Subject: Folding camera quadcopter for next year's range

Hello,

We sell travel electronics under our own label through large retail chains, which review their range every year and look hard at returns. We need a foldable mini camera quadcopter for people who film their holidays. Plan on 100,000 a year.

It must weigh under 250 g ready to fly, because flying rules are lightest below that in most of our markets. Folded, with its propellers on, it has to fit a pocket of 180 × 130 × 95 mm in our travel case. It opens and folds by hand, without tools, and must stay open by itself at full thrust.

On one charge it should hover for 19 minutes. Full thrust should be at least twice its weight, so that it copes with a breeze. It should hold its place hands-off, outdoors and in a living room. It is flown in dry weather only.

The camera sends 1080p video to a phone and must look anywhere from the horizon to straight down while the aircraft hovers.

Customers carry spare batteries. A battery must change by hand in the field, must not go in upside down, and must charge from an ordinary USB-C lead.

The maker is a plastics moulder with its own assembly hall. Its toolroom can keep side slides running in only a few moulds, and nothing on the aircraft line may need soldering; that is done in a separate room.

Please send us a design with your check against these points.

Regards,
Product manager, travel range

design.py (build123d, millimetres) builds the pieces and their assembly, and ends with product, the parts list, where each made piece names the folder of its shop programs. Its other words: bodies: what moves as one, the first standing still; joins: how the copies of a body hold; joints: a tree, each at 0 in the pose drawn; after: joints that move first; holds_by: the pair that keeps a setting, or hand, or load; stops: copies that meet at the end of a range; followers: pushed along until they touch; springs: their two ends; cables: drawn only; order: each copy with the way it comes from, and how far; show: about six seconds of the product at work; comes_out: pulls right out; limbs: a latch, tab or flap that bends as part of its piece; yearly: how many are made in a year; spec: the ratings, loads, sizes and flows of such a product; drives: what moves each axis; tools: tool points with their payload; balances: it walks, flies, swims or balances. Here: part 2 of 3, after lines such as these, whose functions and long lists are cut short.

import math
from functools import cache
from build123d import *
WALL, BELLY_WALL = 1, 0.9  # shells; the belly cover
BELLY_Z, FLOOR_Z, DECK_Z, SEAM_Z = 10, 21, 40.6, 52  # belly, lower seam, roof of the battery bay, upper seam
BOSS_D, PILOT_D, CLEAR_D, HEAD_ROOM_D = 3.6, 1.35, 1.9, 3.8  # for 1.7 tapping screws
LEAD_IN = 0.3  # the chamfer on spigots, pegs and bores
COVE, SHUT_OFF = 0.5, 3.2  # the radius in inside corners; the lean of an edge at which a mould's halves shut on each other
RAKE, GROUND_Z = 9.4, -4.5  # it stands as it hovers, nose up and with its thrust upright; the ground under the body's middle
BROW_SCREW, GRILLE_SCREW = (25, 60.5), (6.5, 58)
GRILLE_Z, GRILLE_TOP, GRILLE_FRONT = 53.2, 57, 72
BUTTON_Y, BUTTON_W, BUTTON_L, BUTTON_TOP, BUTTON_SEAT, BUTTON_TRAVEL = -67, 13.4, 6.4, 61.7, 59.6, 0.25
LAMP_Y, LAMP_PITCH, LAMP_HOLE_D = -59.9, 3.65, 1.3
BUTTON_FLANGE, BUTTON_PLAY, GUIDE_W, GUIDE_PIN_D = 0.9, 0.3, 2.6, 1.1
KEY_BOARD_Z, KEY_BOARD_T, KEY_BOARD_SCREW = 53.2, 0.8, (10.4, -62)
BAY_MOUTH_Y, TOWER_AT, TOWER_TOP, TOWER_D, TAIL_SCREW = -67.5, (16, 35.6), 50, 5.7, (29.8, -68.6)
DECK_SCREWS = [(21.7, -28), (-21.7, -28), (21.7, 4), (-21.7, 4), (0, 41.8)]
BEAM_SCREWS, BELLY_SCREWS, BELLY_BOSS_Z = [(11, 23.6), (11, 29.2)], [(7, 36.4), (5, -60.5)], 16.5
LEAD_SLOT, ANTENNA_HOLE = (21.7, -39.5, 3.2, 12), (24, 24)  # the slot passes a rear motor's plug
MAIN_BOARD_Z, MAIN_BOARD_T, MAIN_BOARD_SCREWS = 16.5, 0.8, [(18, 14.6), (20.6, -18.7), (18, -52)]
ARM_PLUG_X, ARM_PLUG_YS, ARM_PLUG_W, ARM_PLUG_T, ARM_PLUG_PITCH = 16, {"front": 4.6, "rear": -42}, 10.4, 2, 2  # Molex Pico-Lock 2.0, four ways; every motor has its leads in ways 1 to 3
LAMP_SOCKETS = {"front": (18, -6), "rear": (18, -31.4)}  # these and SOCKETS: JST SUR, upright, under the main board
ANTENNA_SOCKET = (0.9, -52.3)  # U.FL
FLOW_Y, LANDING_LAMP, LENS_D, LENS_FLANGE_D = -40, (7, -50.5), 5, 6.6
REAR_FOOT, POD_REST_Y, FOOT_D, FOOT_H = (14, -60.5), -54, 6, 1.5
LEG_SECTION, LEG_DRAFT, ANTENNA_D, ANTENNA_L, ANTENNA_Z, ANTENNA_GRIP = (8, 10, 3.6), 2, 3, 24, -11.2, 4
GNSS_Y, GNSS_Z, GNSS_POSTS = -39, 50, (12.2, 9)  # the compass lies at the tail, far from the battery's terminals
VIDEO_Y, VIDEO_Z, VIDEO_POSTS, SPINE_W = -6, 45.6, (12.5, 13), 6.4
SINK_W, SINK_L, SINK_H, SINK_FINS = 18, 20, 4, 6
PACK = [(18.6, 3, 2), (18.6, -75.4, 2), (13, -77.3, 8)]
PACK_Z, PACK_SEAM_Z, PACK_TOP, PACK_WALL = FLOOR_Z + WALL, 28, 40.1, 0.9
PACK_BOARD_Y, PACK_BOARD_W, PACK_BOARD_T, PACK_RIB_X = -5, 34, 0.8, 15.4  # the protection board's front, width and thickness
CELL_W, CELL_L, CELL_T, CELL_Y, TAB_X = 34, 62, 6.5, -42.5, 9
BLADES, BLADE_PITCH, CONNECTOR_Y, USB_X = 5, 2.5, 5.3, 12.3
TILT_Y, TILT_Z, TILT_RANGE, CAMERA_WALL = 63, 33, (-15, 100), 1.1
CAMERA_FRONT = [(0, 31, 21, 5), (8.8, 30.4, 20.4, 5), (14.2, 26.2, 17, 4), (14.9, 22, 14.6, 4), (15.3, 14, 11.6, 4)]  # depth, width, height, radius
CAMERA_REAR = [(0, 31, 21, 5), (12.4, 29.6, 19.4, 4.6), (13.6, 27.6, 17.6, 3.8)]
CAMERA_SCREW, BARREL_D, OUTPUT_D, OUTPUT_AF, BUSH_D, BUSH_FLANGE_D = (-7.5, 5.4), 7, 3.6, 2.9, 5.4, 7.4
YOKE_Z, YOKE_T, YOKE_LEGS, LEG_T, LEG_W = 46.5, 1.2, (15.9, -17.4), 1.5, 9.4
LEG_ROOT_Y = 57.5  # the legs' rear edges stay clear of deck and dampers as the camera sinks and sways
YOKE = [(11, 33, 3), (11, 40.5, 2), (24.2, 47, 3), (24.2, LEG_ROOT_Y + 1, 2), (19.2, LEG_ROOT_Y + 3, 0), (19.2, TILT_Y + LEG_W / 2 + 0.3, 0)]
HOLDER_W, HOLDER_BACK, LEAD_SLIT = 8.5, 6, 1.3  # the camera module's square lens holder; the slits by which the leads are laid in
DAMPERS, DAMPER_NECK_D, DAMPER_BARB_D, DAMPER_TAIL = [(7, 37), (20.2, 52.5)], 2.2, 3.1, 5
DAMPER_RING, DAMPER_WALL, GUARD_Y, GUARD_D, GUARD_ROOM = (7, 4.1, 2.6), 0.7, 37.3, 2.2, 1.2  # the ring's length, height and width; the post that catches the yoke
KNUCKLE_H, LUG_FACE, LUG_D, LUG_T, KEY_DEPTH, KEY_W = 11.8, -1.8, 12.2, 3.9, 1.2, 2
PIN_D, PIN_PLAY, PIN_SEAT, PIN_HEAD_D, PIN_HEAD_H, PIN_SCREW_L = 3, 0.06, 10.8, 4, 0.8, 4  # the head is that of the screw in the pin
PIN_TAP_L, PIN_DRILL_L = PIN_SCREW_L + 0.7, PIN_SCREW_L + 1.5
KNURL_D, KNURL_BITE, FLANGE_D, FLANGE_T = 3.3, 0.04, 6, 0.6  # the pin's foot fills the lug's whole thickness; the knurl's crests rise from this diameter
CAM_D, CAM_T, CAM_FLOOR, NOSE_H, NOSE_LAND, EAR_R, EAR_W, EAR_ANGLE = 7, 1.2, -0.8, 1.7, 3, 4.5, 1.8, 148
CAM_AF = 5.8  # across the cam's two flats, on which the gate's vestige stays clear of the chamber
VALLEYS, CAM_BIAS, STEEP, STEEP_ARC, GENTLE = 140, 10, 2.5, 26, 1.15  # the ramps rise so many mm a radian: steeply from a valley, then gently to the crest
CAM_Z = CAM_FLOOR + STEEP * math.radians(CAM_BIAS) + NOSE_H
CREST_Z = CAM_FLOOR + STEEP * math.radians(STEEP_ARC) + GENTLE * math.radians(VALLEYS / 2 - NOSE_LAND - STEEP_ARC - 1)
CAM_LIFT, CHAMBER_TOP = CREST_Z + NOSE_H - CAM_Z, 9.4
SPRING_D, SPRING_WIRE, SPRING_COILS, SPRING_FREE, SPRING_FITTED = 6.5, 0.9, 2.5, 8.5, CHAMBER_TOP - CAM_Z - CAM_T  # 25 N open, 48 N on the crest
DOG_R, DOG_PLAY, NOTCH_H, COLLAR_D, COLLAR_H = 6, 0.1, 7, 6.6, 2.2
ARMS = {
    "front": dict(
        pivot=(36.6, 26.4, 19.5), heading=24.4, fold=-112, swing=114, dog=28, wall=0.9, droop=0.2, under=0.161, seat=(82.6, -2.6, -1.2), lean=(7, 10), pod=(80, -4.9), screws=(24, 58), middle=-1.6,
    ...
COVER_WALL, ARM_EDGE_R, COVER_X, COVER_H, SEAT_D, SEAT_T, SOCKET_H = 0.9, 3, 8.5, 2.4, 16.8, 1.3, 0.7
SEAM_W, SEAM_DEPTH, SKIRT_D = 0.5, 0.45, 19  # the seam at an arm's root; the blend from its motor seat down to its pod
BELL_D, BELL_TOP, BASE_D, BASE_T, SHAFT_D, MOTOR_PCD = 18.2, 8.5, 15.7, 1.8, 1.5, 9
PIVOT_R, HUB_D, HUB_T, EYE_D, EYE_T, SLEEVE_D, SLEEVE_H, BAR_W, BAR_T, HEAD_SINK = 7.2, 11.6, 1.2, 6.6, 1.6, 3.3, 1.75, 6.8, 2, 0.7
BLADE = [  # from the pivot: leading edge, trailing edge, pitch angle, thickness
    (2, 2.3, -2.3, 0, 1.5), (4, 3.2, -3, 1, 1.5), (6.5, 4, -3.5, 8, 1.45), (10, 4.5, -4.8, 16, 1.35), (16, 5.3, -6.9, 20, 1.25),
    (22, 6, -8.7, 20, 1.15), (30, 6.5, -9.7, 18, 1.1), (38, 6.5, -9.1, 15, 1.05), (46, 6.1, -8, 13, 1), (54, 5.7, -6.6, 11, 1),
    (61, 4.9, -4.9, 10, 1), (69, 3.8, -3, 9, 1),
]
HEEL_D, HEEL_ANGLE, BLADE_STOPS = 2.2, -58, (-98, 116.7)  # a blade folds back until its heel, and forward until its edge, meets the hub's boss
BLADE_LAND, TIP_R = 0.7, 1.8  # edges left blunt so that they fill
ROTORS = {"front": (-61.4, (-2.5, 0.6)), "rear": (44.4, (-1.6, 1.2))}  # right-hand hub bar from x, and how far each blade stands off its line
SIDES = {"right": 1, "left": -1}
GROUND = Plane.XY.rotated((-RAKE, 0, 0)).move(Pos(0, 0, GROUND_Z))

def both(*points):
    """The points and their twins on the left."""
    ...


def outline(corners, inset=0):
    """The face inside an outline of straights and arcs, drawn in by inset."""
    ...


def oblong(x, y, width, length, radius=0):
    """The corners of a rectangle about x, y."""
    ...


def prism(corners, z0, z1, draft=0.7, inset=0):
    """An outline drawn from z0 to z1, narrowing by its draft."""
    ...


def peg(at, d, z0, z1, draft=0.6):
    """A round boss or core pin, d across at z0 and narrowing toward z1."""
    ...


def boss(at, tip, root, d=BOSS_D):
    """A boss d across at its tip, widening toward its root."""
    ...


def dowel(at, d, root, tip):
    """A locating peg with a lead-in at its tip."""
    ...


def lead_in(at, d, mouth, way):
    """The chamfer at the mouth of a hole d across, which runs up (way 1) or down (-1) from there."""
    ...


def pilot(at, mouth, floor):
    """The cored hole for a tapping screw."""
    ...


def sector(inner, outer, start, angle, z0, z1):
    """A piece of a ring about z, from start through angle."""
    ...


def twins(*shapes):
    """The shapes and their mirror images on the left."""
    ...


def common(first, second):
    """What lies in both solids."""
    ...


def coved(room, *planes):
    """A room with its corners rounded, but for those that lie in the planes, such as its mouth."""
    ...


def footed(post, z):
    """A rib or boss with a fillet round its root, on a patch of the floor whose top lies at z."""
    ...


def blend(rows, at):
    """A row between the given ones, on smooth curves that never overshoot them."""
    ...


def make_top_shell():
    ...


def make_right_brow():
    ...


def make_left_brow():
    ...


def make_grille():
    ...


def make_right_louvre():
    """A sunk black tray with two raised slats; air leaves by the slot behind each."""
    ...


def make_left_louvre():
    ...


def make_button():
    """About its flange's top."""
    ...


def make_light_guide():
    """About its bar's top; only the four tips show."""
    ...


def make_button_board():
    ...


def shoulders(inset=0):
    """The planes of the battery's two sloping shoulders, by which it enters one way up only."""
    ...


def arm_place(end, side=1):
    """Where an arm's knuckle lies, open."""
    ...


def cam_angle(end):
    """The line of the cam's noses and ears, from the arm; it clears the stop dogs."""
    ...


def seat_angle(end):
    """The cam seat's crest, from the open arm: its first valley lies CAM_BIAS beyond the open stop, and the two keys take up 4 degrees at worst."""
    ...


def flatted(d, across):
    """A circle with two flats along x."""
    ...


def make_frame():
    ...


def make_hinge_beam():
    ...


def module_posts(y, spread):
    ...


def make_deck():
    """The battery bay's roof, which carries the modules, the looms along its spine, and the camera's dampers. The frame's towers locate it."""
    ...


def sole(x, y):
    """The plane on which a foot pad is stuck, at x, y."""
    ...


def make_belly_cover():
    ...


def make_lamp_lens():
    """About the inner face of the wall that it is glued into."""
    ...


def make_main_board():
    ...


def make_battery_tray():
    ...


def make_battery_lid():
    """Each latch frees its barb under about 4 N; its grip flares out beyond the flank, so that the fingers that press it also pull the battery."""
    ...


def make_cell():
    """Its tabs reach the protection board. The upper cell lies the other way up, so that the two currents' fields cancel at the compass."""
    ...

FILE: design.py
def make_pack_board():
    """The protection and charger board, upright behind the pack's front, with its blade socket and USB-C socket."""
    front, back = PACK[0][1], PACK_BOARD_Y
    with BuildPart() as module:
        add(prism(oblong(0, back - PACK_BOARD_T / 2, PACK_BOARD_W, PACK_BOARD_T), PACK_Z + PACK_WALL, PACK_TOP - PACK_WALL - 0.1, 0))
        for plane in shoulders(PACK_WALL + 0.2):
            split(bisect_by=plane, keep=Keep.BOTTOM)
        add(prism(oblong(0, front - 4.05, BLADES * BLADE_PITCH + 1.1, 7.9), PACK_SEAM_Z - 2.7, PACK_SEAM_Z + 2.65, 0))
        with BuildSketch(Plane.XZ.offset(-back)):
            with Locations((USB_X, PACK_SEAM_Z)):
                SlotOverall(8.9, 3.2)
                SlotOverall(8.3, 2.6, mode=Mode.SUBTRACT)
                Rectangle(6.7, 0.7)
        extrude(amount=-7.8)
        with Locations(*both((4, back + 1, PACK_SEAM_Z + 7), (10.5, back + 1, PACK_SEAM_Z + 7))):
            Box(4, 2, 4)
        with Locations((0, front, PACK_SEAM_Z)):  # the socket's spring contacts, as they lie closed on the blades
            with GridLocations(BLADE_PITCH, 0, BLADES, 1):
                Box(0.6, 11, 4.4, mode=Mode.SUBTRACT)
    return module.part


def make_battery_connector():
    """About its foot on the main board."""
    height = PACK_SEAM_Z - MAIN_BOARD_Z - MAIN_BOARD_T
    with BuildPart() as connector:
        Box(BLADES * BLADE_PITCH + 1, 4, height + 2.5, align=(Align.CENTER, Align.CENTER, Align.MIN))
        with Locations((0, -4.5, height)):
            with GridLocations(BLADE_PITCH, 0, BLADES, 1):
                Box(0.6, 5, 3.4)
    return connector.part


# ---------------------------------------------------------------- bought modules


def make_gnss_module():
    with BuildPart() as module:
        with BuildSketch():
            RectangleRounded(2 * GNSS_POSTS[0] + 5, 2 * GNSS_POSTS[1] + 5, 2)
            with Locations(*module_posts(0, GNSS_POSTS)):
                Circle(CLEAR_D / 2, mode=Mode.SUBTRACT)
        extrude(amount=0.8)
        add([prism(oblong(0, -1, 12.2, 14), 0, -2.2, 0), prism(oblong(0, 9.3, 8, 4.3), 0, -2.9, 0)])  # receiver's can, socket
    return module.part


def make_gnss_patch():
    with BuildPart() as patch:
        add([prism(oblong(0, 0, 18, 18, 1.5), 0, 2.6, 0), prism(oblong(0, 0, 14, 14), 2.6, 2.7, 0), peg((0, 1.2), 2.2, 2.7, 3.2, 30)])
    return patch.part


def make_video_module():
    with BuildPart() as module:
        with BuildSketch():
            RectangleRounded(2 * VIDEO_POSTS[0] + 5, 2 * VIDEO_POSTS[1] + 5, 2)
            with Locations(*module_posts(0, VIDEO_POSTS)):
                Circle(CLEAR_D / 2, mode=Mode.SUBTRACT)
        extrude(amount=0.8)
        add([prism(oblong(0, -2, SINK_W, SINK_L), 0.8, 2.4, 0), prism(oblong(0, -6, 14.5, 15), 0, -1.5, 0)])  # shield cans
        add([prism(oblong(x, 13.4, w, 4), 0.8, 0.8 + h, 0) for x, w, h in ((-4.5, 8, 1.2), (4.5, 6, 2.9))])  # camera and supply sockets
        add(peg((13, 6), 2, 0.8, 2, 0))  # antenna socket
    return module.part


def sink_profile():
    pitch, points = (SINK_W - 1) / (SINK_FINS - 1), [(SINK_W / 2, 0), (-SINK_W / 2, 0)]
    for k in range(SINK_FINS):
        x = k * pitch - SINK_W / 2
        points += [(x, 1), (x, SINK_H), (x + 1, SINK_H), (x + 1, 1)]
    return points[:2] + points[3:-1]


def make_heat_sink():
    with BuildPart() as sink:
        with BuildSketch(Plane.XZ):
            Polygon(*sink_profile()[::-1], align=None)
        extrude(amount=SINK_L / 2, both=True)
    return sink.part


def make_flow_camera():
    """Looks down from its pads, on z = 0."""
    with BuildPart() as module:
        add([prism(oblong(0, 0, 10, 10, 0.5), 0, -1.6, 0), prism(oblong(0, 0, 6.5, 6.5), -1.6, -4, 0), peg((0, 0), 4.6, -4, -5.9, 0)])
        add(peg((0, 0), 2.4, -5.9, -5.5, 45), mode=Mode.SUBTRACT)
    return module.part


def make_arm_lamp():
    """Shines down from z = 0."""
    with BuildPart() as lamp:
        add([prism(oblong(0, 0, 3.5, 2.8), 0, 0.8, 0), peg((0, 0), 6, 0.8, 1.4, 0)])
    return lamp.part


def make_antenna():
    """In its shrink sleeve, tip down; the lead leaves at the top."""
    with BuildPart() as antenna:
        add(dowel((0, 0), ANTENNA_D, ANTENNA_L, 0))
    return antenna.part


def make_control_antenna():
    """In its shrink sleeve, tip down; the coil is the lower part."""
    with BuildPart() as antenna:
        add([dowel((0, 0), ANTENNA_D, ANTENNA_L - 6, 0), peg((0, 0), 2, ANTENNA_L - 6, ANTENNA_L, 0)])
    return antenna.part


def make_switch_body():
    with BuildPart() as body:
        Box(6, 6, 3.5, align=(Align.CENTER, Align.CENTER, Align.MIN))
        with Locations((0, 0, 3.5)):
            Hole(1.85, 1.3)
        with Locations((0, 0, 0.15)):
            with GridLocations(7.4, 4.5, 2, 2):
                Box(1.6, 0.7, 0.3)
    return body.part


def make_switch_plunger():
    with BuildPart() as plunger:
        add(peg((0, 0), 3.5, 2.2 + BUTTON_TRAVEL, 4.3, 0))
    return plunger.part


# ---------------------------------------------------------------- camera


def camera_body(rows, way, inset=0):
    """One half of the housing, from the tilt axis forward (way 1) or back (-1), or a room inset from it."""
    return Solid.make_loft([Plane.XZ.offset(-way * max(depth - inset, 0)) * outline(oblong(0, 0, width, height, radius), inset).outer_wire()
                            for depth, width, height, radius in rows], ruled=True)


def along_y(shape):
    """Turns a shape's z onto y; its y becomes -z."""
    return Rot(X=-90) * shape


def camera_pivots():
    """The holes for the servo's output and the bush."""
    return [Plane.YZ * peg((0, 0), OUTPUT_D + 0.2, 13, 17, 0), Plane.YZ * peg((0, 0), BUSH_D + 0.2, -13, -17, 0)]


def camera_screws():
    return [(CAMERA_SCREW[0], side * CAMERA_SCREW[1]) for side in (1, -1)]


def make_camera_front():
    face = CAMERA_FRONT[-1][0]
    cheeks = twins(along_y(prism(oblong(HOLDER_W / 2 + 0.56, 0, 1.2, 6.6), face, face - CAMERA_WALL - HOLDER_BACK + 0.3, 0.55)))
    with BuildPart() as front:
        add(camera_body(CAMERA_FRONT, 1))
        add(camera_body(CAMERA_FRONT, 1, CAMERA_WALL).cut(*cheeks, *(along_y(boss(at, -0.1, face)) for at in camera_screws())), mode=Mode.SUBTRACT)
        add([along_y(boss(at, -3, 1)) for at in camera_screws()])  # bosses
        add([along_y(pilot(at, -3, 2)) for at in camera_screws()], mode=Mode.SUBTRACT)
        add([along_y(peg((0, 0), BARREL_D + 0.1, face, face - 2, 0)), along_y(peg((0, 0), 10.4, face, face - 0.1, 45)), *camera_pivots()], mode=Mode.SUBTRACT)  # lens hole
    return front.part


def make_camera_rear():
    back = -CAMERA_REAR[-1][0]
    with BuildPart() as fittings:
        for x, z in camera_screws():
            add([along_y(boss((x, z), -3, back, HEAD_ROOM_D + 1.9)), along_y(prism(oblong(x, z * 1.7, 3, 3), back, -3))])
        add([along_y(footed(prism(oblong(7, z, 16, 1.2), back, -4, 0.5), back + CAMERA_WALL)) for z in (4.75, -4.75)])  # the servo's cradle
    with BuildPart() as rear:
        add(camera_body(CAMERA_REAR, -1))
        add(coved(camera_body(CAMERA_REAR, -1, CAMERA_WALL), Plane.XZ).cut(*fittings.part.solids()), mode=Mode.SUBTRACT)
        for at in camera_screws():
            add([along_y(boss(at, -4.1, back, HEAD_ROOM_D)), along_y(peg(at, CLEAR_D, -3, back, 0))], mode=Mode.SUBTRACT)
        add(camera_pivots(), mode=Mode.SUBTRACT)
    return rear.part


def make_camera_module():
    """About the back of the housing's front wall; its M7 lens looks along z."""
    with BuildPart() as module:
        add([dowel((0, 0), BARREL_D, -3.5, 0.8), peg((0, 0), 8, 0, -0.8, 0),
             prism(oblong(0, 0, HOLDER_W, HOLDER_W, 1), -3.5, -HOLDER_BACK, 0), prism(oblong(0, 0, 10, 10, 0.5), -HOLDER_BACK, -HOLDER_BACK - 0.8, 0)])
        chamfer(module.edges().filter_by(lambda edge: abs(edge.center().Z + 3.5) < 1e-3 and edge.distance_to((0, 0, -3.5)) > BARREL_D / 2 + 0.1), LEAD_IN)
        add(peg((0, 0), 5, 0.8, 0.4, 60), mode=Mode.SUBTRACT)
    return module.part


def make_servo_case():
    back = CAMERA_WALL - CAMERA_REAR[-1][0]
    with BuildPart() as case:
        with BuildSketch(Plane.YZ.offset(-0.5)):
            with Locations(((back + 4.1) / 2, 0)):
                RectangleRounded(4.1 - back, 8.2, 0.8)
        extrude(amount=11.5)
        with BuildSketch(Plane.YZ.offset(11)):
            with Locations((-2, 0)):
                SlotCenterToCenter(4, 7.6)
        extrude(amount=2.5)
        add(Plane.YZ * peg((0, 0), OUTPUT_D + 0.1, 13.5, 10, 0), mode=Mode.SUBTRACT)
    return case.part


def make_servo_output():
    tip = YOKE_LEGS[0] + LEG_T - 0.1
    with BuildPart() as output:
        add([Plane.YZ * peg((0, 0), OUTPUT_D, 10, YOKE_LEGS[0], 0), Plane.YZ * prism(flatted(OUTPUT_D, OUTPUT_AF), YOKE_LEGS[0], tip, 0)])
        chamfer(output.edges().group_by(Axis.X)[-1], LEAD_IN)
        add(Plane.YZ * peg((0, 0), 2, tip, tip - 5, 0), mode=Mode.SUBTRACT)
    return output.part


def yoke_holes():
    right, left = YOKE_LEGS
    at = Pos(0, TILT_Y, TILT_Z) * Plane.YZ.location
    return [at * prism(flatted(OUTPUT_D + 0.06, OUTPUT_AF + 0.06), right - 1, right + 3, 0), at * peg((0, 0), BUSH_D + 0.1, left + 1, left - 3, 0)]


def make_yoke():
    right, left = YOKE_LEGS
    front = YOKE[-1][1]
    with BuildPart() as yoke:
        add(prism([*YOKE, (right - 0.1, front, 0), (right - 0.1, 51, 1.5), (left + 0.1, 51, 1.5), (left + 0.1, front, 0), *[(-x, y, r) for x, y, r in YOKE[::-1]]],
                  YOKE_Z, YOKE_Z + YOKE_T, 0))
        for x in (right + LEG_T / 2, left - LEG_T / 2):
            with BuildPart(mode=Mode.PRIVATE) as leg:
                with BuildSketch(Plane.YZ.offset(x)):
                    with BuildLine():
                        Polyline((TILT_Y - LEG_W / 2 + 0.3, TILT_Z - 1), (LEG_ROOT_Y, YOKE_Z), (front, YOKE_Z), (TILT_Y + LEG_W / 2 - 0.3, TILT_Z - 1))
                        ThreePointArc((TILT_Y + LEG_W / 2 - 0.3, TILT_Z - 1), (TILT_Y, TILT_Z - LEG_W / 2), (TILT_Y - LEG_W / 2 + 0.3, TILT_Z - 1))
                    make_face()
                extrude(amount=LEG_T, both=True)
                add(prism(oblong(x, TILT_Y, LEG_T + 0.25, 30), YOKE_Z, TILT_Z - LEG_W, 0.55), mode=Mode.INTERSECT)
            add(leg.part)
        add([*yoke_holes(), *(peg(at, DAMPER_NECK_D, YOKE_Z, YOKE_Z + YOKE_T, 0) for at in both(*DAMPERS))], mode=Mode.SUBTRACT)
        add(prism(oblong(left - LEG_T / 2, TILT_Y, 4, LEAD_SLIT), TILT_Z - LEG_W / 2 - 0.1, TILT_Z - 2, 0), mode=Mode.SUBTRACT)  # the leads are laid in by this slit
        with BuildSketch(Plane.XY.offset(YOKE_Z)):  # room round the deck's guard post, and the way for a driver to the deck's front screw
            SlotCenterPoint((0, (GUARD_Y + DECK_SCREWS[-1][1]) / 2), (0, GUARD_Y), GUARD_D + 2 * GUARD_ROOM)
        extrude(amount=YOKE_T, mode=Mode.SUBTRACT)
    return yoke.part


def make_pivot_bush():
    """About the underside of its flange."""
    with BuildPart() as bush:
        add([peg((0, 0), BUSH_FLANGE_D, 0, 0.9, 0), peg((0, 0), BUSH_D, 0, -4.9)])
        chamfer(bush.edges().group_by(Axis.Z)[0], LEAD_IN)
        add([peg((0, 0), BUSH_D - 2.1, -4.9, 0.9), peg((0, 0), BUSH_D - 0.5, 0.9, 0, 45)], mode=Mode.SUBTRACT)  # the flared mouth eases the leads' bend
        add(prism(oblong(0, 3, LEAD_SLIT, 4), -4.9, 0.9), mode=Mode.SUBTRACT)  # they slip in by the slit
    return bush.part


def make_damper():
    """About the deck's top: a soft ring, 0.15 N/mm, which keeps every mode of the camera under 75 Hz, below the rotors' 100.
    Each end has a barb, and a tail by which it is pulled through its plate."""
    height, neck, barb = YOKE_Z - DECK_Z - 1, DAMPER_NECK_D / 2, DAMPER_BARB_D / 2
    length, tall, width = DAMPER_RING
    with BuildPart() as damper:
        with BuildSketch(Plane.YZ):
            with Locations((0, height / 2)):
                SlotOverall(length, tall)
                SlotOverall(length - 2 * DAMPER_WALL, tall - 2 * DAMPER_WALL, mode=Mode.SUBTRACT)
        extrude(amount=width / 2, both=True)
        collar = (height - tall) / 2 + 0.2
        for face, way, plate in ((0, -1, 1), (height, 1, YOKE_T)):
            stud = [(0, -collar), (barb, -collar), (barb, 0), (neck, 0), (neck, plate), (barb, plate), (barb, plate + 0.4), (0.75, plate + 1.7), (0.6, plate + DAMPER_TAIL), (0, plate + DAMPER_TAIL)]
            with BuildSketch(Plane.XZ):
                Polygon(*[(r, face + way * z) for r, z in stud][::way], align=None)
            revolve()
    return damper.part


# ---------------------------------------------------------------- arms and hinges


def arm_top(end, x):
    return KNUCKLE_H - ARMS[end]["droop"] * max(x - 7, 0)


def arm_split(end, x):
    """The height at which an arm and its cover meet."""
    return COVER_H - ARMS[end]["under"] * (x - COVER_X)

def cover_plane(end, x, y, below):
    """A plane parallel to an arm's cover, below its rim."""
    return Plane((x, y, arm_split(end, x) - below), x_dir=(1, 0, -ARMS[end]["under"]), z_dir=(ARMS[end]["under"], 0, 1))


def seat_plane(end, side=1):
    """The face on which a motor stands, in its arm's frame."""
    (x, y, z), (along, across) = ARMS[end]["seat"], ARMS[end]["lean"]
    normal = Vector(side * math.tan(math.radians(along)), math.tan(math.radians(across)), 1)
    return Plane((side * x, y, z), x_dir=Vector(0, 1, 0).cross(normal), z_dir=normal)


def across(profile):
    """A side profile (x, z, radius), drawn right through an arm."""
    return Solid.extrude(Plane.XZ.offset(-50) * outline(profile), (0, -100, 0))


def below_arm(end):
    """All under an arm's lower edge."""
    return across([(-50, 0, 0), (COVER_X, 0, 0), (COVER_X, COVER_H, 0), (130, arm_split(end, 130), 0), (130, -50, 0), (-50, -50, 0)])


@cache
def arm_body(end, inset=0):
    """An arm's outer body with its motor seat, or a room inset from it; it runs on below the arm's lower edge."""
    arm, low = ARMS[end], min(arm_split(end, 95), 0) - 4
    with BuildPart() as body:
        add(prism(arm["plan"], low, KNUCKLE_H + 1, 0.7, inset - 0.1))
        add(across([(-20, KNUCKLE_H - inset, 0), (7 - inset * arm["droop"] / 2, KNUCKLE_H - inset, 30 - inset),
                    (110, arm_top(end, 110) - inset, 0), (110, 30, 0), (-20, 30, 0)]), mode=Mode.SUBTRACT)
        roof = [face for face in body.faces() if face.normal_at().Z > 0.9]
        fillet([edge for face in roof for edge in face.edges() if sum(edge in other.edges() for other in roof) == 1], ARM_EDGE_R - inset)
        x, y, z = arm["seat"]
        add(peg((x, y), SEAT_D - 2 * inset, z - 6, z + 4).split(seat_plane(end).offset(-inset * SEAT_T / arm["wall"]), Keep.BOTTOM))
        foot = Plane((*arm["skirt"], arm_top(end, arm["skirt"][0]) - 1 - inset), x_dir=(1, 0, -arm["droop"]), z_dir=(arm["droop"], 0, 1))
        rim = seat_plane(end).offset(-0.3 - inset * SEAT_T / arm["wall"])
        add(Solid.make_loft([foot * Wire.make_circle(SKIRT_D / 2 - inset), rim * Wire.make_circle(SEAT_D / 2 - 0.7 - inset)], ruled=True))
    return body.part


def motor_screws():
    return [(MOTOR_PCD / 2 * math.cos(math.radians(120 * k)), MOTOR_PCD / 2 * math.sin(math.radians(120 * k))) for k in range(3)]


def cover_screws(end):
    """Where the screws of an arm's cover bear: x, y, z."""
    return [(x, ARMS[end]["middle"], round(arm_split(end, x) - 0.3, 1)) for x in ARMS[end]["screws"]]


def lead_notch(end):
    """The gap in the knuckle's wall by which the leads leave for the body: so wide, and from so far out."""
    angle, width, start = ARMS[end]["notch"]
    return Rot(Z=math.copysign(angle, ARMS[end]["fold"])) * prism(oblong(start + 4.5, 0, 9, width), 0, NOTCH_H, SHUT_OFF)


def root_seam(end, width, depth):
    """The seam across an arm's root, or the rib behind it; it is a groove in one moulding"""
    with BuildPart() as band:
        with BuildSketch(Plane.XY.offset(KNUCKLE_H + 1)):
            with BuildLine():
                ThreePointArc(*ARMS[end]["seam"])
            trace(line_width=width)
        extrude(amount=-5)
        add(arm_body(end, depth), mode=Mode.SUBTRACT)
    return band.part


def keyways(end):
    """The slots in which the cam's ears slide, each with a ramp at its mouth that turns the cam up out of its valley as the arm goes on."""
    half, top, lobe = EAR_W / 2 + 0.05, CAM_Z + CAM_T + CAM_LIFT + 0.4, math.copysign(1, ARMS[end]["fold"])
    profile = [(lobe * y, z, 0) for y, z in ((half, 0), (half, top), (-half, top), (-half, 1.2), (-half - 0.9, 0))]
    slot = Solid.extrude(Plane.YZ.offset(2) * outline(profile), (EAR_R + 0.25 - 2, 0, 0))
    return [Rot(Z=cam_angle(end) + turn) * slot for turn in (0, 180)]


@cache
def right_arm(end):
    arm, lobe = ARMS[end], math.copysign(1, ARMS[end]["fold"])
    with BuildPart() as fittings:  # the barrel for cam and spring, and the cover's bosses
        add(peg((0, 0), CAM_D + 2.3, KNUCKLE_H, -1))
        add(prism([(-13, 1.6 * lobe, 0), (DOG_R + 0.1, 1.6 * lobe, 0), (DOG_R + 0.1, -10 * lobe, 0), (-13, -10 * lobe, 0)], KNUCKLE_H, -1))
        add([boss((x, y), z + 1, KNUCKLE_H) for x, y, z in cover_screws(end)])
        add(root_seam(end, SEAM_W + 2, arm["wall"] + SEAM_DEPTH))
    with BuildPart() as part:
        add(arm_body(end))
        add(arm_body(end, arm["wall"]).cut(*fittings.part.solids()), mode=Mode.SUBTRACT)
        add([below_arm(end), root_seam(end, SEAM_W, SEAM_DEPTH)], mode=Mode.SUBTRACT)
        add(Pos(*arm["pod"]) * sector(9.1, 10.1, -112, 26, arm_split(end, 80), KNUCKLE_H), mode=Mode.SUBTRACT)  # a vent in the pod's rear shoulder
        # Stop dogs, which also run on the cam seat as the lower bearing, and the chamber with its keyways
        add([sector(CAM_D / 2, DOG_R, turn - arm["dog"] / 2, arm["dog"], LUG_FACE + DOG_PLAY, 0) for turn in (0, 180)])
        if end == "rear":  # the collar that turns in the top shell
            add(peg((0, 0), COLLAR_D, KNUCKLE_H - 1, KNUCKLE_H + COLLAR_H))
            chamfer(part.edges().group_by(Axis.Z)[-1], LEAD_IN)
        else:
            add(lead_in((0, 0), PIN_HEAD_D + 0.5, KNUCKLE_H, -1), mode=Mode.SUBTRACT)
        add([peg((0, 0), CAM_D, 0, CHAMBER_TOP, 0.5), lead_in((0, 0), CAM_D, LUG_FACE + DOG_PLAY, 1), *keyways(end), lead_notch(end)], mode=Mode.SUBTRACT)
        add([peg((0, 0), PIN_D, CHAMBER_TOP, PIN_SEAT, 0), lead_in((0, 0), PIN_D, CHAMBER_TOP, 1)], mode=Mode.SUBTRACT)
        # The screw's head bears on the heel's side only, so that the spring takes up the bearings' play the way that thrust and landings do
        pocket = peg((0, 0), PIN_HEAD_D + 0.5, PIN_SEAT - 0.15, KNUCKLE_H + COLLAR_H, 0)
        add(pocket.cut(prism(oblong(-3, 0, 4.8, 6), PIN_SEAT - 1, PIN_SEAT, 0)), mode=Mode.SUBTRACT)
        # Holes for the cover's screws and the motor's screws, shaft and leads, all cored along z
        add([pilot((x, y), z + 1, z + 5.6) for x, y, z in cover_screws(end)], mode=Mode.SUBTRACT)
        for at, d in (*((at, 2) for at in motor_screws()), ((0, 0), 4.4)):
            x, y, z = seat_plane(end).from_local_coords((*at, -SEAT_T / 2))
            add(peg((x, y), d, z - 1.5, z + 1.5, 0), mode=Mode.SUBTRACT)
        add(prism(oblong(x + 3 - ARM_PLUG_W / 2, y, ARM_PLUG_W + 0.2, ARM_PLUG_T + 0.5, 0.5), z - 3, z + 2.5, 0), mode=Mode.SUBTRACT)  # passes the motor's plug
    return part.part


def cover_body(end, inset=0):
    """The outer body of an arm's cover, or the room in it; it runs on above the rim."""
    arm, low = ARMS[end], min(arm_split(end, 95), 0) - 4
    with BuildPart() as body:
        add(prism(arm["plan"], low, KNUCKLE_H + 1, 0.7, inset - 0.1))
        split(bisect_by=cover_plane(end, 0, 0, COVER_H - inset))
        fillet(min(body.faces(), key=lambda face: face.normal_at().Z).edges(), 2.2 - inset)
    return body.part


def front_foot(side=1):
    """Where a front leg stands in the body's x and y."""
    x, y = ARMS["front"]["leg"]
    return tuple((arm_place("front", side) * Pos(side * x, y)).position)[:2]


def leg(inset=0):
    """A front leg, or its hollow, at whose floor four ribs hold the antenna."""
    x, y = ARMS["front"]["leg"]
    top, floor = arm_split("front", x) - 0.6, ANTENNA_Z - ARMS["front"]["pivot"][2]
    if inset:
        ribs = [prism(oblong(x, y, *size), floor, floor + ANTENNA_GRIP, 0.6) for size in ((0.9, LEG_SECTION[1]), (LEG_SECTION[0], 0.9))]
        return prism(oblong(x, y, *LEG_SECTION), top, floor, LEG_DRAFT, inset).cut(*ribs).fuse(peg((x, y), ANTENNA_D + 0.1, floor, floor + ANTENNA_GRIP, 0))
    return prism(oblong(x, y, *LEG_SECTION), top, floor - 4, LEG_DRAFT).split(Plane(arm_place("front").inverse() * sole(*front_foot()).location))


def lamp_plane(end, side=1):
    """The inner face of a cover at its lamp."""
    x, y = ARMS[end]["pod"]
    plane = cover_plane(end, x - (4.2 if ARMS[end]["leg"] else 0), y, COVER_H - COVER_WALL)
    return Plane((side * plane.origin.X, y, plane.origin.Z), z_dir=(side * plane.z_dir.X, 0, plane.z_dir.Z))


@cache
def right_cover(end):
    with BuildPart() as cover:
        add(cover_body(end))
        if ARMS[end]["leg"]:
            add(leg())
            add(leg(COVER_WALL), mode=Mode.SUBTRACT)
        add(cover_body(end, COVER_WALL), mode=Mode.SUBTRACT)
        split(bisect_by=cover_plane(end, 0, 0, 0), keep=Keep.BOTTOM)
        split(bisect_by=Plane.YZ.offset(COVER_X + 0.1))
        for x, y, z in cover_screws(end):  # each boss has a flared socket for the arm's boss, which locates the cover
            add(peg((x, y), HEAD_ROOM_D + 1.7, z + 1 + SOCKET_H, z - 3, 0).split(cover_plane(end, 0, 0, COVER_H - 0.5)))
            add([peg((x, y), HEAD_ROOM_D - 0.1, z, z - 4, 0), peg((x, y), CLEAR_D, z, z + 1, 0), peg((x, y), BOSS_D + 0.08, z + 1, z + 1 + SOCKET_H, -12)], mode=Mode.SUBTRACT)
        x, y, z = lamp_plane(end).offset(-COVER_WALL / 2).origin
        add(peg((x, y), LENS_D + 0.08 + 1.2 * ARMS[end]["under"], z - 1.5, z + 1.5, 0), mode=Mode.SUBTRACT)
    return cover.part


def make_front_right_arm():
    return right_arm("front")


def make_front_left_arm():
    return right_arm("front").mirror(Plane.YZ)


def make_rear_right_arm():
    return right_arm("rear")


def make_rear_left_arm():
    return right_arm("rear").mirror(Plane.YZ)


def make_front_right_cover():
    return right_cover("front")


def make_front_left_cover():
    return right_cover("front").mirror(Plane.YZ)


def make_rear_right_cover():
    return right_cover("rear")


def make_rear_left_cover():
    return right_cover("rear").mirror(Plane.YZ)


def ramp(rows):
    """A wedge about x for a face cam, with radial flanks; rows are its half angle and their height."""
    def fan(angle, z):
        inner, outer = (Vector(r, 0, z).rotate(Axis.Z, angle) for r in (1, 2 * CAM_D))
        return Wire.make_polygon([inner, Vector(inner.X, -inner.Y, z), Vector(outer.X, -outer.Y, z), outer])

    return Solid.make_loft([fan(*row) for row in rows], ruled=True)


def make_cam_seat():
    """Its crests lie along x. They slope all the way, so that from mid-travel on the spring drives the arm to one stop or the other."""
    foot, valley = VALLEYS / 2 - NOSE_LAND, 90 - VALLEYS / 2 - NOSE_LAND
    crest = ramp([(foot, CAM_FLOOR), (foot - STEEP_ARC, CAM_FLOOR + STEEP * math.radians(STEEP_ARC)), (1, CREST_Z)])
    spur = ramp([(valley, CAM_FLOOR), (2, CAM_FLOOR + STEEP * math.radians(valley - 2))])  # the valleys' far flanks, which clock a loose cam
    with BuildPart() as seat:
        add([Rot(Z=turn + 180 * k) * wedge for wedge, turn in ((crest, 0), (spur, 90)) for k in range(2)])
        add(peg((0, 0), CAM_D - 0.1, LUG_FACE, CREST_Z, 0), mode=Mode.INTERSECT)
        add(peg((0, 0), CAM_D - 0.1, LUG_FACE, CAM_FLOOR, 0))
        for y in (-2.5, 2.5):  # the tongues, either side of the pin's knurl
            tongue, shoulder = oblong(0, y, KEY_W - 0.05, 1.5), LUG_FACE - KEY_DEPTH + 0.1 + LEAD_IN
            add([prism(tongue, LUG_FACE, shoulder, 0), prism(tongue, shoulder, shoulder - LEAD_IN, 30)])
        Hole(PIN_D / 2)
    return seat.part


def make_hinge_cam():
    """About its underside, from which the two noses hang along x; the ears at their ends slide in the arm's keyways."""
    nose = ramp([(NOSE_LAND, -NOSE_H), (NOSE_LAND + STEEP_ARC, STEEP * math.radians(STEEP_ARC) - NOSE_H), (NOSE_LAND + STEEP_ARC + 8, 0)])
    with BuildPart() as cam:
        with BuildSketch():
            add(flatted(CAM_D - 0.3, CAM_AF))
            Rectangle(2 * EAR_R, EAR_W)
        extrude(amount=CAM_T)
        chamfer(cam.edges().group_by(Axis.Z)[-1], LEAD_IN)
        add([common(Rot(Z=turn) * nose, peg((0, 0), CAM_D - 0.3, 0, -NOSE_H, 0)) for turn in (0, 180)])
        Hole(PIN_D / 2 + 0.05)
    return cam.part


def make_hinge_spring():
    with BuildPart() as spring:
        with BuildSketch():
            Circle(SPRING_D / 2)
            Circle(SPRING_D / 2 - SPRING_WIRE, mode=Mode.SUBTRACT)
        extrude(amount=SPRING_FITTED)
    return spring.part


def pin_profile():
    """From the flange up: the knurled seat, the journal and its lead-in."""
    foot, journal = LUG_FACE - LUG_T, (PIN_D - PIN_PLAY) / 2
    return [(0, foot - FLANGE_T), (FLANGE_D / 2, foot - FLANGE_T), (FLANGE_D / 2, foot), (KNURL_D / 2, foot), (KNURL_D / 2, LUG_FACE - LEAD_IN),
            (journal, LUG_FACE), (journal, PIN_SEAT - LEAD_IN), (journal - 0.12, PIN_SEAT), (0, PIN_SEAT)]


def make_hinge_pin():
    """A post that is pressed into its lug from below. The hinge screw is tightened on its end, steel on steel, and no plastic is clamped."""
    with BuildPart() as pin:
        with BuildSketch(Plane.XZ):
            Polygon(*pin_profile(), align=None)
        revolve()
        add([peg((0, 0), 2, PIN_SEAT, PIN_SEAT - PIN_TAP_L, 0), peg((0, 0), 1.6, PIN_SEAT, PIN_SEAT - PIN_DRILL_L, 0), peg((0, 0), 1.6, PIN_SEAT - PIN_DRILL_L, PIN_SEAT - PIN_DRILL_L - 0.47, 59)], mode=Mode.SUBTRACT)  # M2
    return pin.part


# ---------------------------------------------------------------- motor (1404 outrunner, about its mounting face) and propeller


def make_motor_base():
    with BuildPart() as base:
        with BuildSketch():
            Circle(BASE_D / 2)
            Circle(BASE_D / 2 - 0.8, mode=Mode.SUBTRACT)
            with PolarLocations(MOTOR_PCD / 2, 3):
                Rectangle(BASE_D - MOTOR_PCD - 1, 3)
            Circle(2.9)
        extrude(amount=BASE_T)
        add(peg((0, 0), 5, 0, 6.2, 0))
        add([peg((0, 0), 4, 0, 2.6, 0), peg((0, 0), 3.2, 0, 6.2, 0), peg((0, 0), 4, 4.2, 6.2, 0)], mode=Mode.SUBTRACT)
        with Locations(*motor_screws()):
            Hole(0.8)
    return base.part


def make_motor_stator():
    """Nine teeth with their coils."""
    with BuildPart() as stator:
        add([peg((0, 0), 6.6, 2.7, 6, 0), *(sector(6.3, 7, 40 * k - 16, 32, 2.7, 6) for k in range(9))])
        for k in range(9):
            with BuildSketch(Plane.YZ.rotated((0, 0, 40 * k)).offset(3.2)):
                with Locations((0, 4.4)):
                    RectangleRounded(2.2, 4.6, 0.9)
            extrude(amount=3.15)
        Hole(2.5)
    return stator.part


def make_motor_bearing():  # 681X ZZ, 1.5 x 4 x 2
    with BuildPart() as bearing:
        with BuildSketch():
            Circle(2)
            Circle(SHAFT_D / 2 + 0.01, mode=Mode.SUBTRACT)
        extrude(amount=2)
    return bearing.part


def make_motor_bell():
    with BuildPart() as bell:
        with BuildSketch(Plane.XZ):  # with its shaft and the clip that holds it
            Polygon((0, -0.2), (SHAFT_D / 2, -0.2), (SHAFT_D / 2, 0.2), (1.5, 0.2), (1.5, 0.55), (SHAFT_D / 2, 0.55), (SHAFT_D / 2, 6.2),
                    (1.3, 6.2), (2.2, 7.4), (6.4, 7.4), (6.4, 6.9), (7.1, 6.2), (8.4, 6.2), (8.4, 2.1), (BELL_D / 2, 2.1),
                    (BELL_D / 2, BELL_TOP - 0.4), (BELL_D / 2 - 0.4, BELL_TOP), (SHAFT_D / 2, BELL_TOP), (SHAFT_D / 2, BELL_TOP + 3.6 - LEAD_IN),
                    (SHAFT_D / 2 - LEAD_IN, BELL_TOP + 3.6), (0, BELL_TOP + 3.6), align=None)
        revolve()
        add([sector(7.2, 8.4, 30 * k + 2, 26, 2.5, 6.2) for k in range(12)])  # magnets
        add([sector(5.4, 7.7, turn - 10, 20, 6.21, BELL_TOP) for turn in (60, 120, 240, 300)], mode=Mode.SUBTRACT)
        with Locations(*both((PIVOT_R, 0, BELL_TOP))):
            Hole(0.8, 2.29)
    return bell.part


def make_hub():
    with BuildPart() as hub:
        with BuildSketch():
            Circle(HUB_D / 2)
            SlotCenterToCenter(2 * PIVOT_R, EYE_D)
        extrude(amount=HUB_T)
        with BuildSketch(Plane.XY.offset(HUB_T)):  # sleeves for the blades and a boss for the shaft
            with Locations(*both((PIVOT_R, 0))):
                Circle(SLEEVE_D / 2)
            Circle(EYE_D / 2)
        extrude(amount=SLEEVE_H)
        chamfer(hub.edges().group_by(Axis.Z)[-1], LEAD_IN, 0.2)
        Hole(SHAFT_D / 2 + 0.02)
        add(lead_in((0, 0), SHAFT_D + 0.04, 0, 1), mode=Mode.SUBTRACT)
        with Locations(*both((PIVOT_R, 0))):
            Hole(0.84)
    return hub.part


def make_hub_bar():
    with BuildPart() as bar:
        with BuildSketch():
            SlotCenterToCenter(2 * PIVOT_R, BAR_W)
        extrude(amount=BAR_T)
        fillet(bar.edges().group_by(Axis.Z)[-1], 0.5)
        with BuildSketch(Plane.XY.offset(BAR_T)):  # the field inside its rim, and the panel in that
            SlotCenterToCenter(2 * PIVOT_R, BAR_W - 1.8)
        extrude(amount=-0.3, mode=Mode.SUBTRACT)
        with BuildSketch(Plane.XY.offset(BAR_T)):
            RectangleRounded(2 * PIVOT_R - 4.8, BAR_W - 2.6, 0.6)
        extrude(amount=-0.4, mode=Mode.SUBTRACT)
        with Locations(*both((PIVOT_R, 0, BAR_T))):
            CounterBoreHole(0.85, 1.33, HEAD_SINK)
        add([peg((0, 0), SHAFT_D + 0.06, 0, 0.8, 0), lead_in((0, 0), SHAFT_D + 0.06, 0, 1)], mode=Mode.SUBTRACT)  # pilot for the shaft
    return bar.part


def blade_stations():
    """At even steps along a blade: its leading edge, its trailing edge, the middle of its camber line, and its thickness."""
    count = 22
    for k in range(count + 1):
        x = BLADE[0][0] + (BLADE[-1][0] - BLADE[0][0]) * k / count
        lead, trail, pitch, thickness = blend(BLADE, x)
        slope, middle = math.tan(math.radians(pitch)), (lead + trail) / 2
        camber = 0.04 * (lead - trail) * min(pitch / 12, 1)
        yield Vector(x, lead, lead * slope), Vector(x, trail, trail * slope), Vector(x, middle, middle * slope + camber), thickness


@cache
def make_anticlockwise_blade():
    """About its pivot and its root's middle plane."""
    sections, land, tip = [], Vector(0, 0, BLADE_LAND / 2), BLADE[-1]
    for lead, trail, middle, thickness in blade_stations():
        half = Vector(0, 0, thickness / 2)
        sections.append(Face(Wire([Edge.make_three_point_arc(lead + land, middle + half, trail + land), Edge.make_line(trail + land, trail - land),
                                   Edge.make_bezier(trail - land, (middle - half) * 2 - (lead + trail) / 2 + land, lead - land),
                                   Edge.make_line(lead - land, lead + land)])))
    with BuildPart() as blade:
        loft(sections)
        for y, way in ((tip[1] + 0.35, 1), (tip[2] - 0.45, -1)):  # the tip's round corners
            corner = prism(oblong(tip[0], y, 2 * TIP_R, 2 * TIP_R), -3, 3, 0) - peg((tip[0] - TIP_R - 0.02, y - way * TIP_R), 2 * TIP_R + 0.1, -3, 3, 0)
            add(corner, mode=Mode.SUBTRACT)
        Cylinder(EYE_D / 2, EYE_T)
        with PolarLocations(EYE_D / 2, 1, HEEL_ANGLE):
            Cylinder(HEEL_D / 2, EYE_T)
        Hole(SLEEVE_D / 2 + 0.08)
    return blade.part


def make_clockwise_blade():
    return make_anticlockwise_blade().mirror(Plane.XZ)


# ---------------------------------------------------------------- standard parts


def pan_screw(d, length, head_d, head_h, point):
    with BuildPart() as screw:
        with BuildSketch(Plane.XZ):
            Polygon((0, -length), (d / 2 - min(point, 0.4 * d), -length), (d / 2, point - length), (d / 2, 0), (head_d / 2, 0),
                    (head_d / 2, 0.55 * head_h), (0.34 * head_d, head_h), (0, head_h), align=None)
        revolve()
        with BuildSketch(Plane.XY.offset(head_h)):
            for turn in (0, 90):
                Rectangle(0.55 * head_d, 0.14 * head_d, rotation=turn)
        extrude(amount=-0.6 * head_h, mode=Mode.SUBTRACT)
    return screw.part


def make_case_screw():
    return pan_screw(1.7, 5, 3.2, 1.41, 1.36)


def make_motor_screw():
    return pan_screw(1.6, 3, 3.2, 1.3, 0.19)


def make_servo_screw():
    return pan_screw(2, 4, 4, 1.6, 0.24)


def socket_screw(d, length, head_d, head_h, key):
    with BuildPart() as screw:
        add([peg((0, 0), head_d, 0, head_h, 0), peg((0, 0), d, 0, -length, 0)])
        fillet(screw.edges().group_by(Axis.Z)[-1], 0.3)
        chamfer(screw.edges().group_by(Axis.Z)[0], 0.2)
        with BuildSketch(Plane.XY.offset(head_h)):
            RegularPolygon(key / 2, 6, major_radius=False)
        extrude(amount=-d / 2, mode=Mode.SUBTRACT)
    return screw.part


def make_blade_screw():
    return socket_screw(1.6, 6, 2.5, 0.9, 0.9)


def make_hinge_screw():
    return socket_screw(2, PIN_SCREW_L, PIN_HEAD_D, PIN_HEAD_H, 1.3)


def make_foot_pad():
    with BuildPart() as pad:
        Cone(FOOT_D / 2 - 0.5, FOOT_D / 2, FOOT_H, align=(Align.CENTER, Align.CENTER, Align.MAX))
    return pad.part


# ---------------------------------------------------------------- places

CORNERS = {f"{end} {hand}": (end, side) for end in ARMS for hand, side in SIDES.items()}
FLIP = Rot(X=180)
CAMERA = Pos(0, TILT_Y, TILT_Z)


def motor_place(end, side):
    """A motor's mounting face, with its leads toward the body."""
    return arm_place(end, side) * seat_plane(end, side).location * Rot(Z=90 - 90 * side)


def rotor_place(end, side):
    return motor_place(end, side) * Rot(Z=side * (ROTORS[end][0] - ARMS[end]["heading"]))


def blade_places(end, side):
    return [rotor_place(end, side) * Rot(Z=180 * k) * Pos(PIVOT_R, 0, BELL_TOP + HUB_T + SLEEVE_H / 2) * Rot(Z=side * off) for k, off in enumerate(ROTORS[end][1])]


def clockwise(end, side):
    return (end == "front") == (side < 0)


def at_corners(*places, of=arm_place):
    return [of(*corner) * place for corner in CORNERS.values() for place in places]


def from_below(points, z):
    return [Pos(x, y, z) * FLIP for x, y in points]


def from_above(points, z):
    return [Pos(x, y, z) for x, y in points]


CASE_SCREWS = {
    "brows": from_below(both(BROW_SCREW), SEAM_Z),
    "button board": from_below(both(KEY_BOARD_SCREW), KEY_BOARD_Z),
    "top shell": from_below(both(TOWER_AT), TOWER_TOP - 1.2) + from_below(both(TAIL_SCREW), ARMS["rear"]["pivot"][2] + LUG_FACE - 1.2),
    "deck": from_above(DECK_SCREWS, DECK_Z + 1),
    "hinge beam": from_below(both(*BEAM_SCREWS), FLOOR_Z - 1.2),
    "belly": from_below(both(*BELLY_SCREWS), BELLY_BOSS_Z - 1.1),
    "camera": [CAMERA * Pos(x, -4.1, z) * Rot(X=90) for x, z in camera_screws()],
    **{name: [arm_place(end, side) * Pos(side * x, y, z) * FLIP for x, y, z in cover_screws(end)] for name, (end, side) in CORNERS.items()},
    "grille": from_below(both(GRILLE_SCREW), GRILLE_Z),
    "main board": from_below(both(*MAIN_BOARD_SCREWS), MAIN_BOARD_Z),
    "modules": from_above(module_posts(GNSS_Y, GNSS_POSTS), GNSS_Z + 0.8) + from_above(module_posts(VIDEO_Y, VIDEO_POSTS), VIDEO_Z + 0.8),
}
ARM_LAMPS = [arm_place(*corner) * lamp_plane(*corner).location for corner in CORNERS.values()]
FEET = [sole(*at).location for at in (*map(front_foot, SIDES.values()), *both(REAR_FOOT))]
STANCE = GROUND.location.inverse()
SWITCH = Pos(0, BUTTON_Y, KEY_BOARD_Z + KEY_BOARD_T)

if __name__ == "__main__":
    case_screw, motor_screw, blade_screw, hinge_screw = make_case_screw(), make_motor_screw(), make_blade_screw(), make_hinge_screw()
    lens, pad, lamp, cell, damper = make_lamp_lens(), make_foot_pad(), make_arm_lamp(), make_cell(), make_damper()
    seat, cam, spring, pin = make_cam_seat(), make_hinge_cam(), make_hinge_spring(), make_hinge_pin()
    base, stator, bearing, bell, hub, bar = make_motor_base(), make_motor_stator(), make_motor_bearing(), make_motor_bell(), make_hub(), make_hub_bar()
    blade_cw, blade_acw = make_clockwise_blade(), make_anticlockwise_blade()
    assembly = Compound(children=[
        Location() * make_frame(),  # Frame-1
        Location() * make_top_shell(),  # Top shell-1
        Location() * make_right_brow(),  # Right brow-1
        Location() * make_left_brow(),  # Left brow-1
        Location() * make_grille(),  # Grille-1
        Location() * make_right_louvre(),  # Right louvre-1
        Location() * make_left_louvre(),  # Left louvre-1
        Pos(0, BUTTON_Y, BUTTON_SEAT - BUTTON_PLAY) * make_button(),  # Button-1
        Pos(0, LAMP_Y, BUTTON_SEAT) * make_light_guide(),  # Light guide-1
        Pos(0, 0, KEY_BOARD_Z) * make_button_board(),  # Button board-1
        SWITCH * make_switch_body(),  # Switch body-1
        SWITCH * make_switch_plunger(),  # Switch plunger-1
        Location() * make_hinge_beam(),  # Hinge beam-1
        Location() * make_deck(),  # Deck-1
        Location() * make_belly_cover(),  # Belly cover-1
        Pos(0, 0, MAIN_BOARD_Z) * make_main_board(),  # Main board-1
        Pos(0, CONNECTOR_Y, MAIN_BOARD_Z + MAIN_BOARD_T) * make_battery_connector(),  # Battery connector-1
        Pos(0, FLOW_Y, MAIN_BOARD_Z) * make_flow_camera(),  # Flow camera-1
        Pos(0, GNSS_Y, GNSS_Z) * make_gnss_module(),  # Satellite module-1
        Pos(0, GNSS_Y, GNSS_Z + 0.8) * make_gnss_patch(),  # Satellite patch-1
        Pos(0, VIDEO_Y, VIDEO_Z) * make_video_module(),  # Video module-1
        Pos(0, VIDEO_Y - 2, VIDEO_Z + 2.4) * make_heat_sink(),  # Heat sink-1
        Location() * make_battery_tray(),  # Battery tray-1
        Location() * make_battery_lid(),  # Battery lid-1
        *[Pos(0, CELL_Y, PACK_Z + PACK_WALL + k * CELL_T) * cell for k in range(2)],  # Cell
        Location() * make_pack_board(),  # Protection board-1
        Location() * make_yoke(),  # Yoke-1
        *[place * damper for place in from_above(both(*DAMPERS), DECK_Z + 1)],  # Damper
        CAMERA * Pos(YOKE_LEGS[1] - LEG_T - 0.1, 0, 0) * Rot(Y=-90) * make_pivot_bush(),  # Pivot bush-1
        CAMERA * make_camera_front(),  # Camera front-1
        CAMERA * make_camera_rear(),  # Camera rear-1
        CAMERA * Pos(0, CAMERA_FRONT[-1][0] - CAMERA_WALL, 0) * Rot(X=-90) * make_camera_module(),  # Camera module-1
        CAMERA * make_servo_case(),  # Servo case-1
        CAMERA * make_servo_output(),  # Servo output-1
        CAMERA * Pos(YOKE_LEGS[0] + LEG_T + 0.05, 0, 0) * Rot(Y=90) * make_servo_screw(),  # Servo screw-1
        arm_place("front", 1) * make_front_right_arm(),  # Front right arm-1
        arm_place("front", -1) * make_front_left_arm(),  # Front left arm-1
        arm_place("rear", 1) * make_rear_right_arm(),  # Rear right arm-1
        arm_place("rear", -1) * make_rear_left_arm(),  # Rear left arm-1
        arm_place("front", 1) * make_front_right_cover(),  # Front right cover-1
        arm_place("front", -1) * make_front_left_cover(),  # Front left cover-1
        arm_place("rear", 1) * make_rear_right_cover(),  # Rear right cover-1
        arm_place("rear", -1) * make_rear_left_cover(),  # Rear left cover-1
        *[place * lens for place in ARM_LAMPS + from_above(both(LANDING_LAMP), BELLY_Z + BELLY_WALL)],  # Lamp lens
        *[place * Pos(0, 0, 1) * lamp for place in ARM_LAMPS],  # Arm lamp
        *[place * pad for place in FEET],  # Foot pad
        Pos(*front_foot(1), ANTENNA_Z) * make_antenna(),  # Antenna-1
        Pos(*front_foot(-1), ANTENNA_Z) * make_control_antenna(),  # Control antenna-1
        *[arm_place(end, side) * Rot(Z=side * seat_angle(end)) * seat for end, side in CORNERS.values()],  # Cam seat
        *[arm_place(end, side) * Pos(0, 0, CAM_Z) * Rot(Z=side * cam_angle(end)) * cam for end, side in CORNERS.values()],  # Hinge cam
        *[place * spring for place in at_corners(Pos(0, 0, CAM_Z + CAM_T))],  # Hinge spring
        *[place * pin for place in at_corners(Location())],  # Hinge pin
        *[place * hinge_screw for place in at_corners(Pos(0, 0, PIN_SEAT))],  # Hinge screw
        *[place * base for place in at_corners(Location(), of=motor_place)],  # Motor base
        *[place * stator for place in at_corners(Location(), of=motor_place)],  # Motor stator
        *[place * bearing for place in at_corners(Pos(0, 0, 0.6), Pos(0, 0, 4.2), of=motor_place)],  # Motor bearing
        *[place * bell for place in at_corners(Location(), of=rotor_place)],  # Motor bell
        *[place * motor_screw for place in at_corners(*from_below(motor_screws(), -SEAT_T), of=motor_place)],  # Motor screw
        *[place * hub for place in at_corners(Pos(0, 0, BELL_TOP), of=rotor_place)],  # Hub
        *[place * bar for place in at_corners(Pos(0, 0, BELL_TOP + HUB_T + SLEEVE_H), of=rotor_place)],  # Hub bar
        *[place * blade_screw for place in at_corners(*from_above(both((PIVOT_R, 0)), BELL_TOP + HUB_T + SLEEVE_H + BAR_T - HEAD_SINK), of=rotor_place)],  # Blade screw
        *[place * blade_acw for corner in CORNERS.values() if not clockwise(*corner) for place in blade_places(*corner)],  # Anticlockwise blade
        *[place * blade_cw for corner in CORNERS.values() if clockwise(*corner) for place in blade_places(*corner)],  # Clockwise blade
        *[place * case_screw for places in CASE_SCREWS.values() for place in places],  # Case screw
    ]).move(STANCE)


# ---------------------------------------------------------------- product

def direction(*way):
    """A direction in the body, as the aircraft stands."""
    return [round(v, 6) for v in Vector(*way).rotate(Axis.X, RAKE)]


UP, DOWN, AHEAD, BACK = direction(0, 0, 1), direction(0, 0, -1), direction(0, 1, 0), direction(0, -1, 0)
GREY, BLACK, CHARCOAL, SMOKE = "#9a9a9a plastic", "#1c1c1c plastic", "#383838 plastic", "#101014 plastic"
MOTOR = "brushless outrunner motor 1404, 2300 KV, 0.6 ohm, 7.4 V, 4 A, shaft 1.5, three M1.6 on 9, AWG 26 leads with plug"
SERVO = "sub-micro servo 2 g, 5 V, plastic gears 200:1, 0.025 N m"

GNSS = "satellite receiver and compass module with 18 mm patch antenna, 5 V 0.2 W"
TACT = "tactile switch 6 x 6 x 4.3, surface mount, 1.6 N"


def made(material, finish, *names):
    return {name: {"folder": name.lower().replace(" ", "_"), "material": material, "finish": finish} for name in names}


def bought(name, material, finish, grams, *threads):
    return {"bought": name, "material": material, "finish": finish, "grams": grams, **({"threads": list(threads)} if threads else {})}


def thread(male, d, pitch, start, end):
    return {"male": male, "d": d, "pitch": pitch, "from": list(start), "to": list(end)}


def copies(name, count, first=1):
    return [f"{name}-{first + k}" for k in range(count)]


def screws(use):
    """The copies of the tapping screws that serve one use."""
    uses = list(CASE_SCREWS)
    before = sum(len(CASE_SCREWS[key]) for key in uses[:uses.index(use)])
    return copies("Case screw", len(CASE_SCREWS[use]), before + 1)


def on(place, x=0, y=0, z=0):
    """A point of a place, in the body."""
    return (place * Pos(x, y, z)).position


def spot(place, x=0, y=0, z=0):
    """A point of a place, as the aircraft stands."""
    return [round(v, 4) for v in on(STANCE * place, x, y, z)]


def axis(place, sign=1):
    return direction(place.z_axis.direction * sign)


def put(what, way=None, travel=12):
    return {"put": [what] if isinstance(what, str) else what, **({"from": list(way), "travel": travel} if way else {})}


def cable(d, finish, *legs):
    """legs: a body's name, then the corners of the cable's way on it. Each corner is rounded to three diameters."""
    corners = [(leg[0], Vector(point)) for leg in legs for point in leg[1:]]
    ways = [(b - a).normalized() for (_, a), (_, b) in zip(corners, corners[1:])]
    through = [(*corners[0], ways[0])]
    for (body, corner), into, out in zip(corners[1:], ways, ways[1:]):
        half = math.radians(into.get_angle(out)) / 2
        reach, middle = 3 * d * math.tan(half), (body, corner + (out - into).normalized() * 3 * d * (1 / math.cos(half) - 1), (into + out).normalized())
        through += [(body, corner - into * max(reach, 0.5), into), *[middle] * (half > 0.4), (body, corner + out * max(reach, 0.5), out)]
    through.append((*corners[-1], ways[-1]))
    return {"d": d, "finish": finish, "through": [[body, spot(Pos(point)), direction(way)] for body, point, way in through]}


def loom(cores, *points):
    """Supply, return and signal cores that run side by side in the body."""
    colours = ("red", "black", "white", "yellow", "blue", "green")[:cores]
    return [cable(0.4, f"{colour} ptfe", ("body", *((x + 0.46 * (k - (cores - 1) / 2), y, z) for x, y, z in points))) for k, colour in enumerate(colours)]


LAMP_LANE, ANTENNA_LANE, MOTOR_LANES = -0.45, 0.35, (1.4, 2.65, 3.9)  # the leads lie one above the other in an arm, so far over its cover's rim
SOCKET_MOUTH, UNDER_SOCKETS, PLUG_Z, ON_DECK = MAIN_BOARD_Z - 2.9, BELLY_Z + WALL + 0.4, MAIN_BOARD_Z - ARM_PLUG_T / 2, DECK_Z + 1.3


def arm_run(end, side, lane):
    """A lead's way along an arm, beside the bosses and past the hinge barrel. All of it is open from below, so the leads are laid in with their plugs on."""
    arm, lobe = ARMS[end], math.copysign(1, ARMS[end]["fold"])
    beam = [(x, arm["middle"] + 3.7 * lobe, arm_split(end, x) + lane) for x in (arm["screws"][1] + 4, 14)]
    return [on(arm_place(end, side), side * x, y, z) for x, y, z in (*beam, (-4.4 if end == "front" else -1, 5.55 * lobe, lane + 2.2))]


def slack_loop(end, lane, width):
    """The loop beside a right-hand knuckle, which pays out as the arm folds."""
    z = ARMS[end]["pivot"][2] + lane + 2.2
    if end == "front":
        return [(29, 20.2, z), (29, 33.2, z), (29 - width, 33.2, z)]
    return [(26.6, -51.2, z), (24.4, -64.6, z + 0.8), (17, -64.6, z + 0.8), (17, -58, z + 0.8), (21.7, -51, z + 0.8)]


def motor_run(end, side, k):
    """From a knuckle, as on the right, down the side wall to the plug under the main board. An anticlockwise motor's way 1 lies toward the board's end."""
    loop, step = slack_loop(end, MOTOR_LANES[k], 7.25), math.copysign(ARM_PLUG_PITCH, ARM_PLUG_YS[end])
    down = ARM_PLUG_YS[end] + step * (0.5 - k)
    pin = down if clockwise(end, side) else down + step
    z, level = loop[-1][2], PLUG_Z + 1.3 * (k - 1)
    if end == "front":
        return [*loop, (21.75, 22.2 - 0.75 * k, z), (22.4, 16.6 - 0.65 * k, level), (21.4, pin, level), (ARM_PLUG_X, pin, PLUG_Z)]
    return [*loop, (LEAD_SLOT[0], down, z), (LEAD_SLOT[0], down, PLUG_Z), (ARM_PLUG_X, pin, PLUG_Z)]


def lamp_run(end):
    """From a right-hand knuckle to the lamp's socket under the main board."""
    loop, socket = slack_loop(end, LAMP_LANE, 5.2), LAMP_SOCKETS[end]
    z = loop[-1][2]
    down = [(23.7, 19, z), (22.7, 18.2, 14), (18.6, 14, UNDER_SOCKETS)] if end == "front" else [(21.7, -44.4, z), (21.7, -44.4, 14.4), (18.4, -41, UNDER_SOCKETS)]
    return [*loop, *down, (*socket, UNDER_SOCKETS), (*socket, SOCKET_MOUTH)]


def antenna_run(side):
    """From a front knuckle: on the right up to the video module, on the left along the belly to the radio."""
    loop = slack_loop("front", ANTENNA_LANE, 5)
    z, plug = loop[-1][2], VIDEO_Z + 2.3
    if side > 0:
        return [*loop, (*ANTENNA_HOLE, z), (*ANTENNA_HOLE, 38), (21, VIDEO_Y + 6, plug), (14, VIDEO_Y + 6, plug)]
    return [*loop, (24.9, 19.4, z), (23.2, 19.6, 13.8), (15.5, 19.6, 12.6), (11, -42, 12.6), (-ANTENNA_SOCKET[0], ANTENNA_SOCKET[1], MAIN_BOARD_Z - 2)]
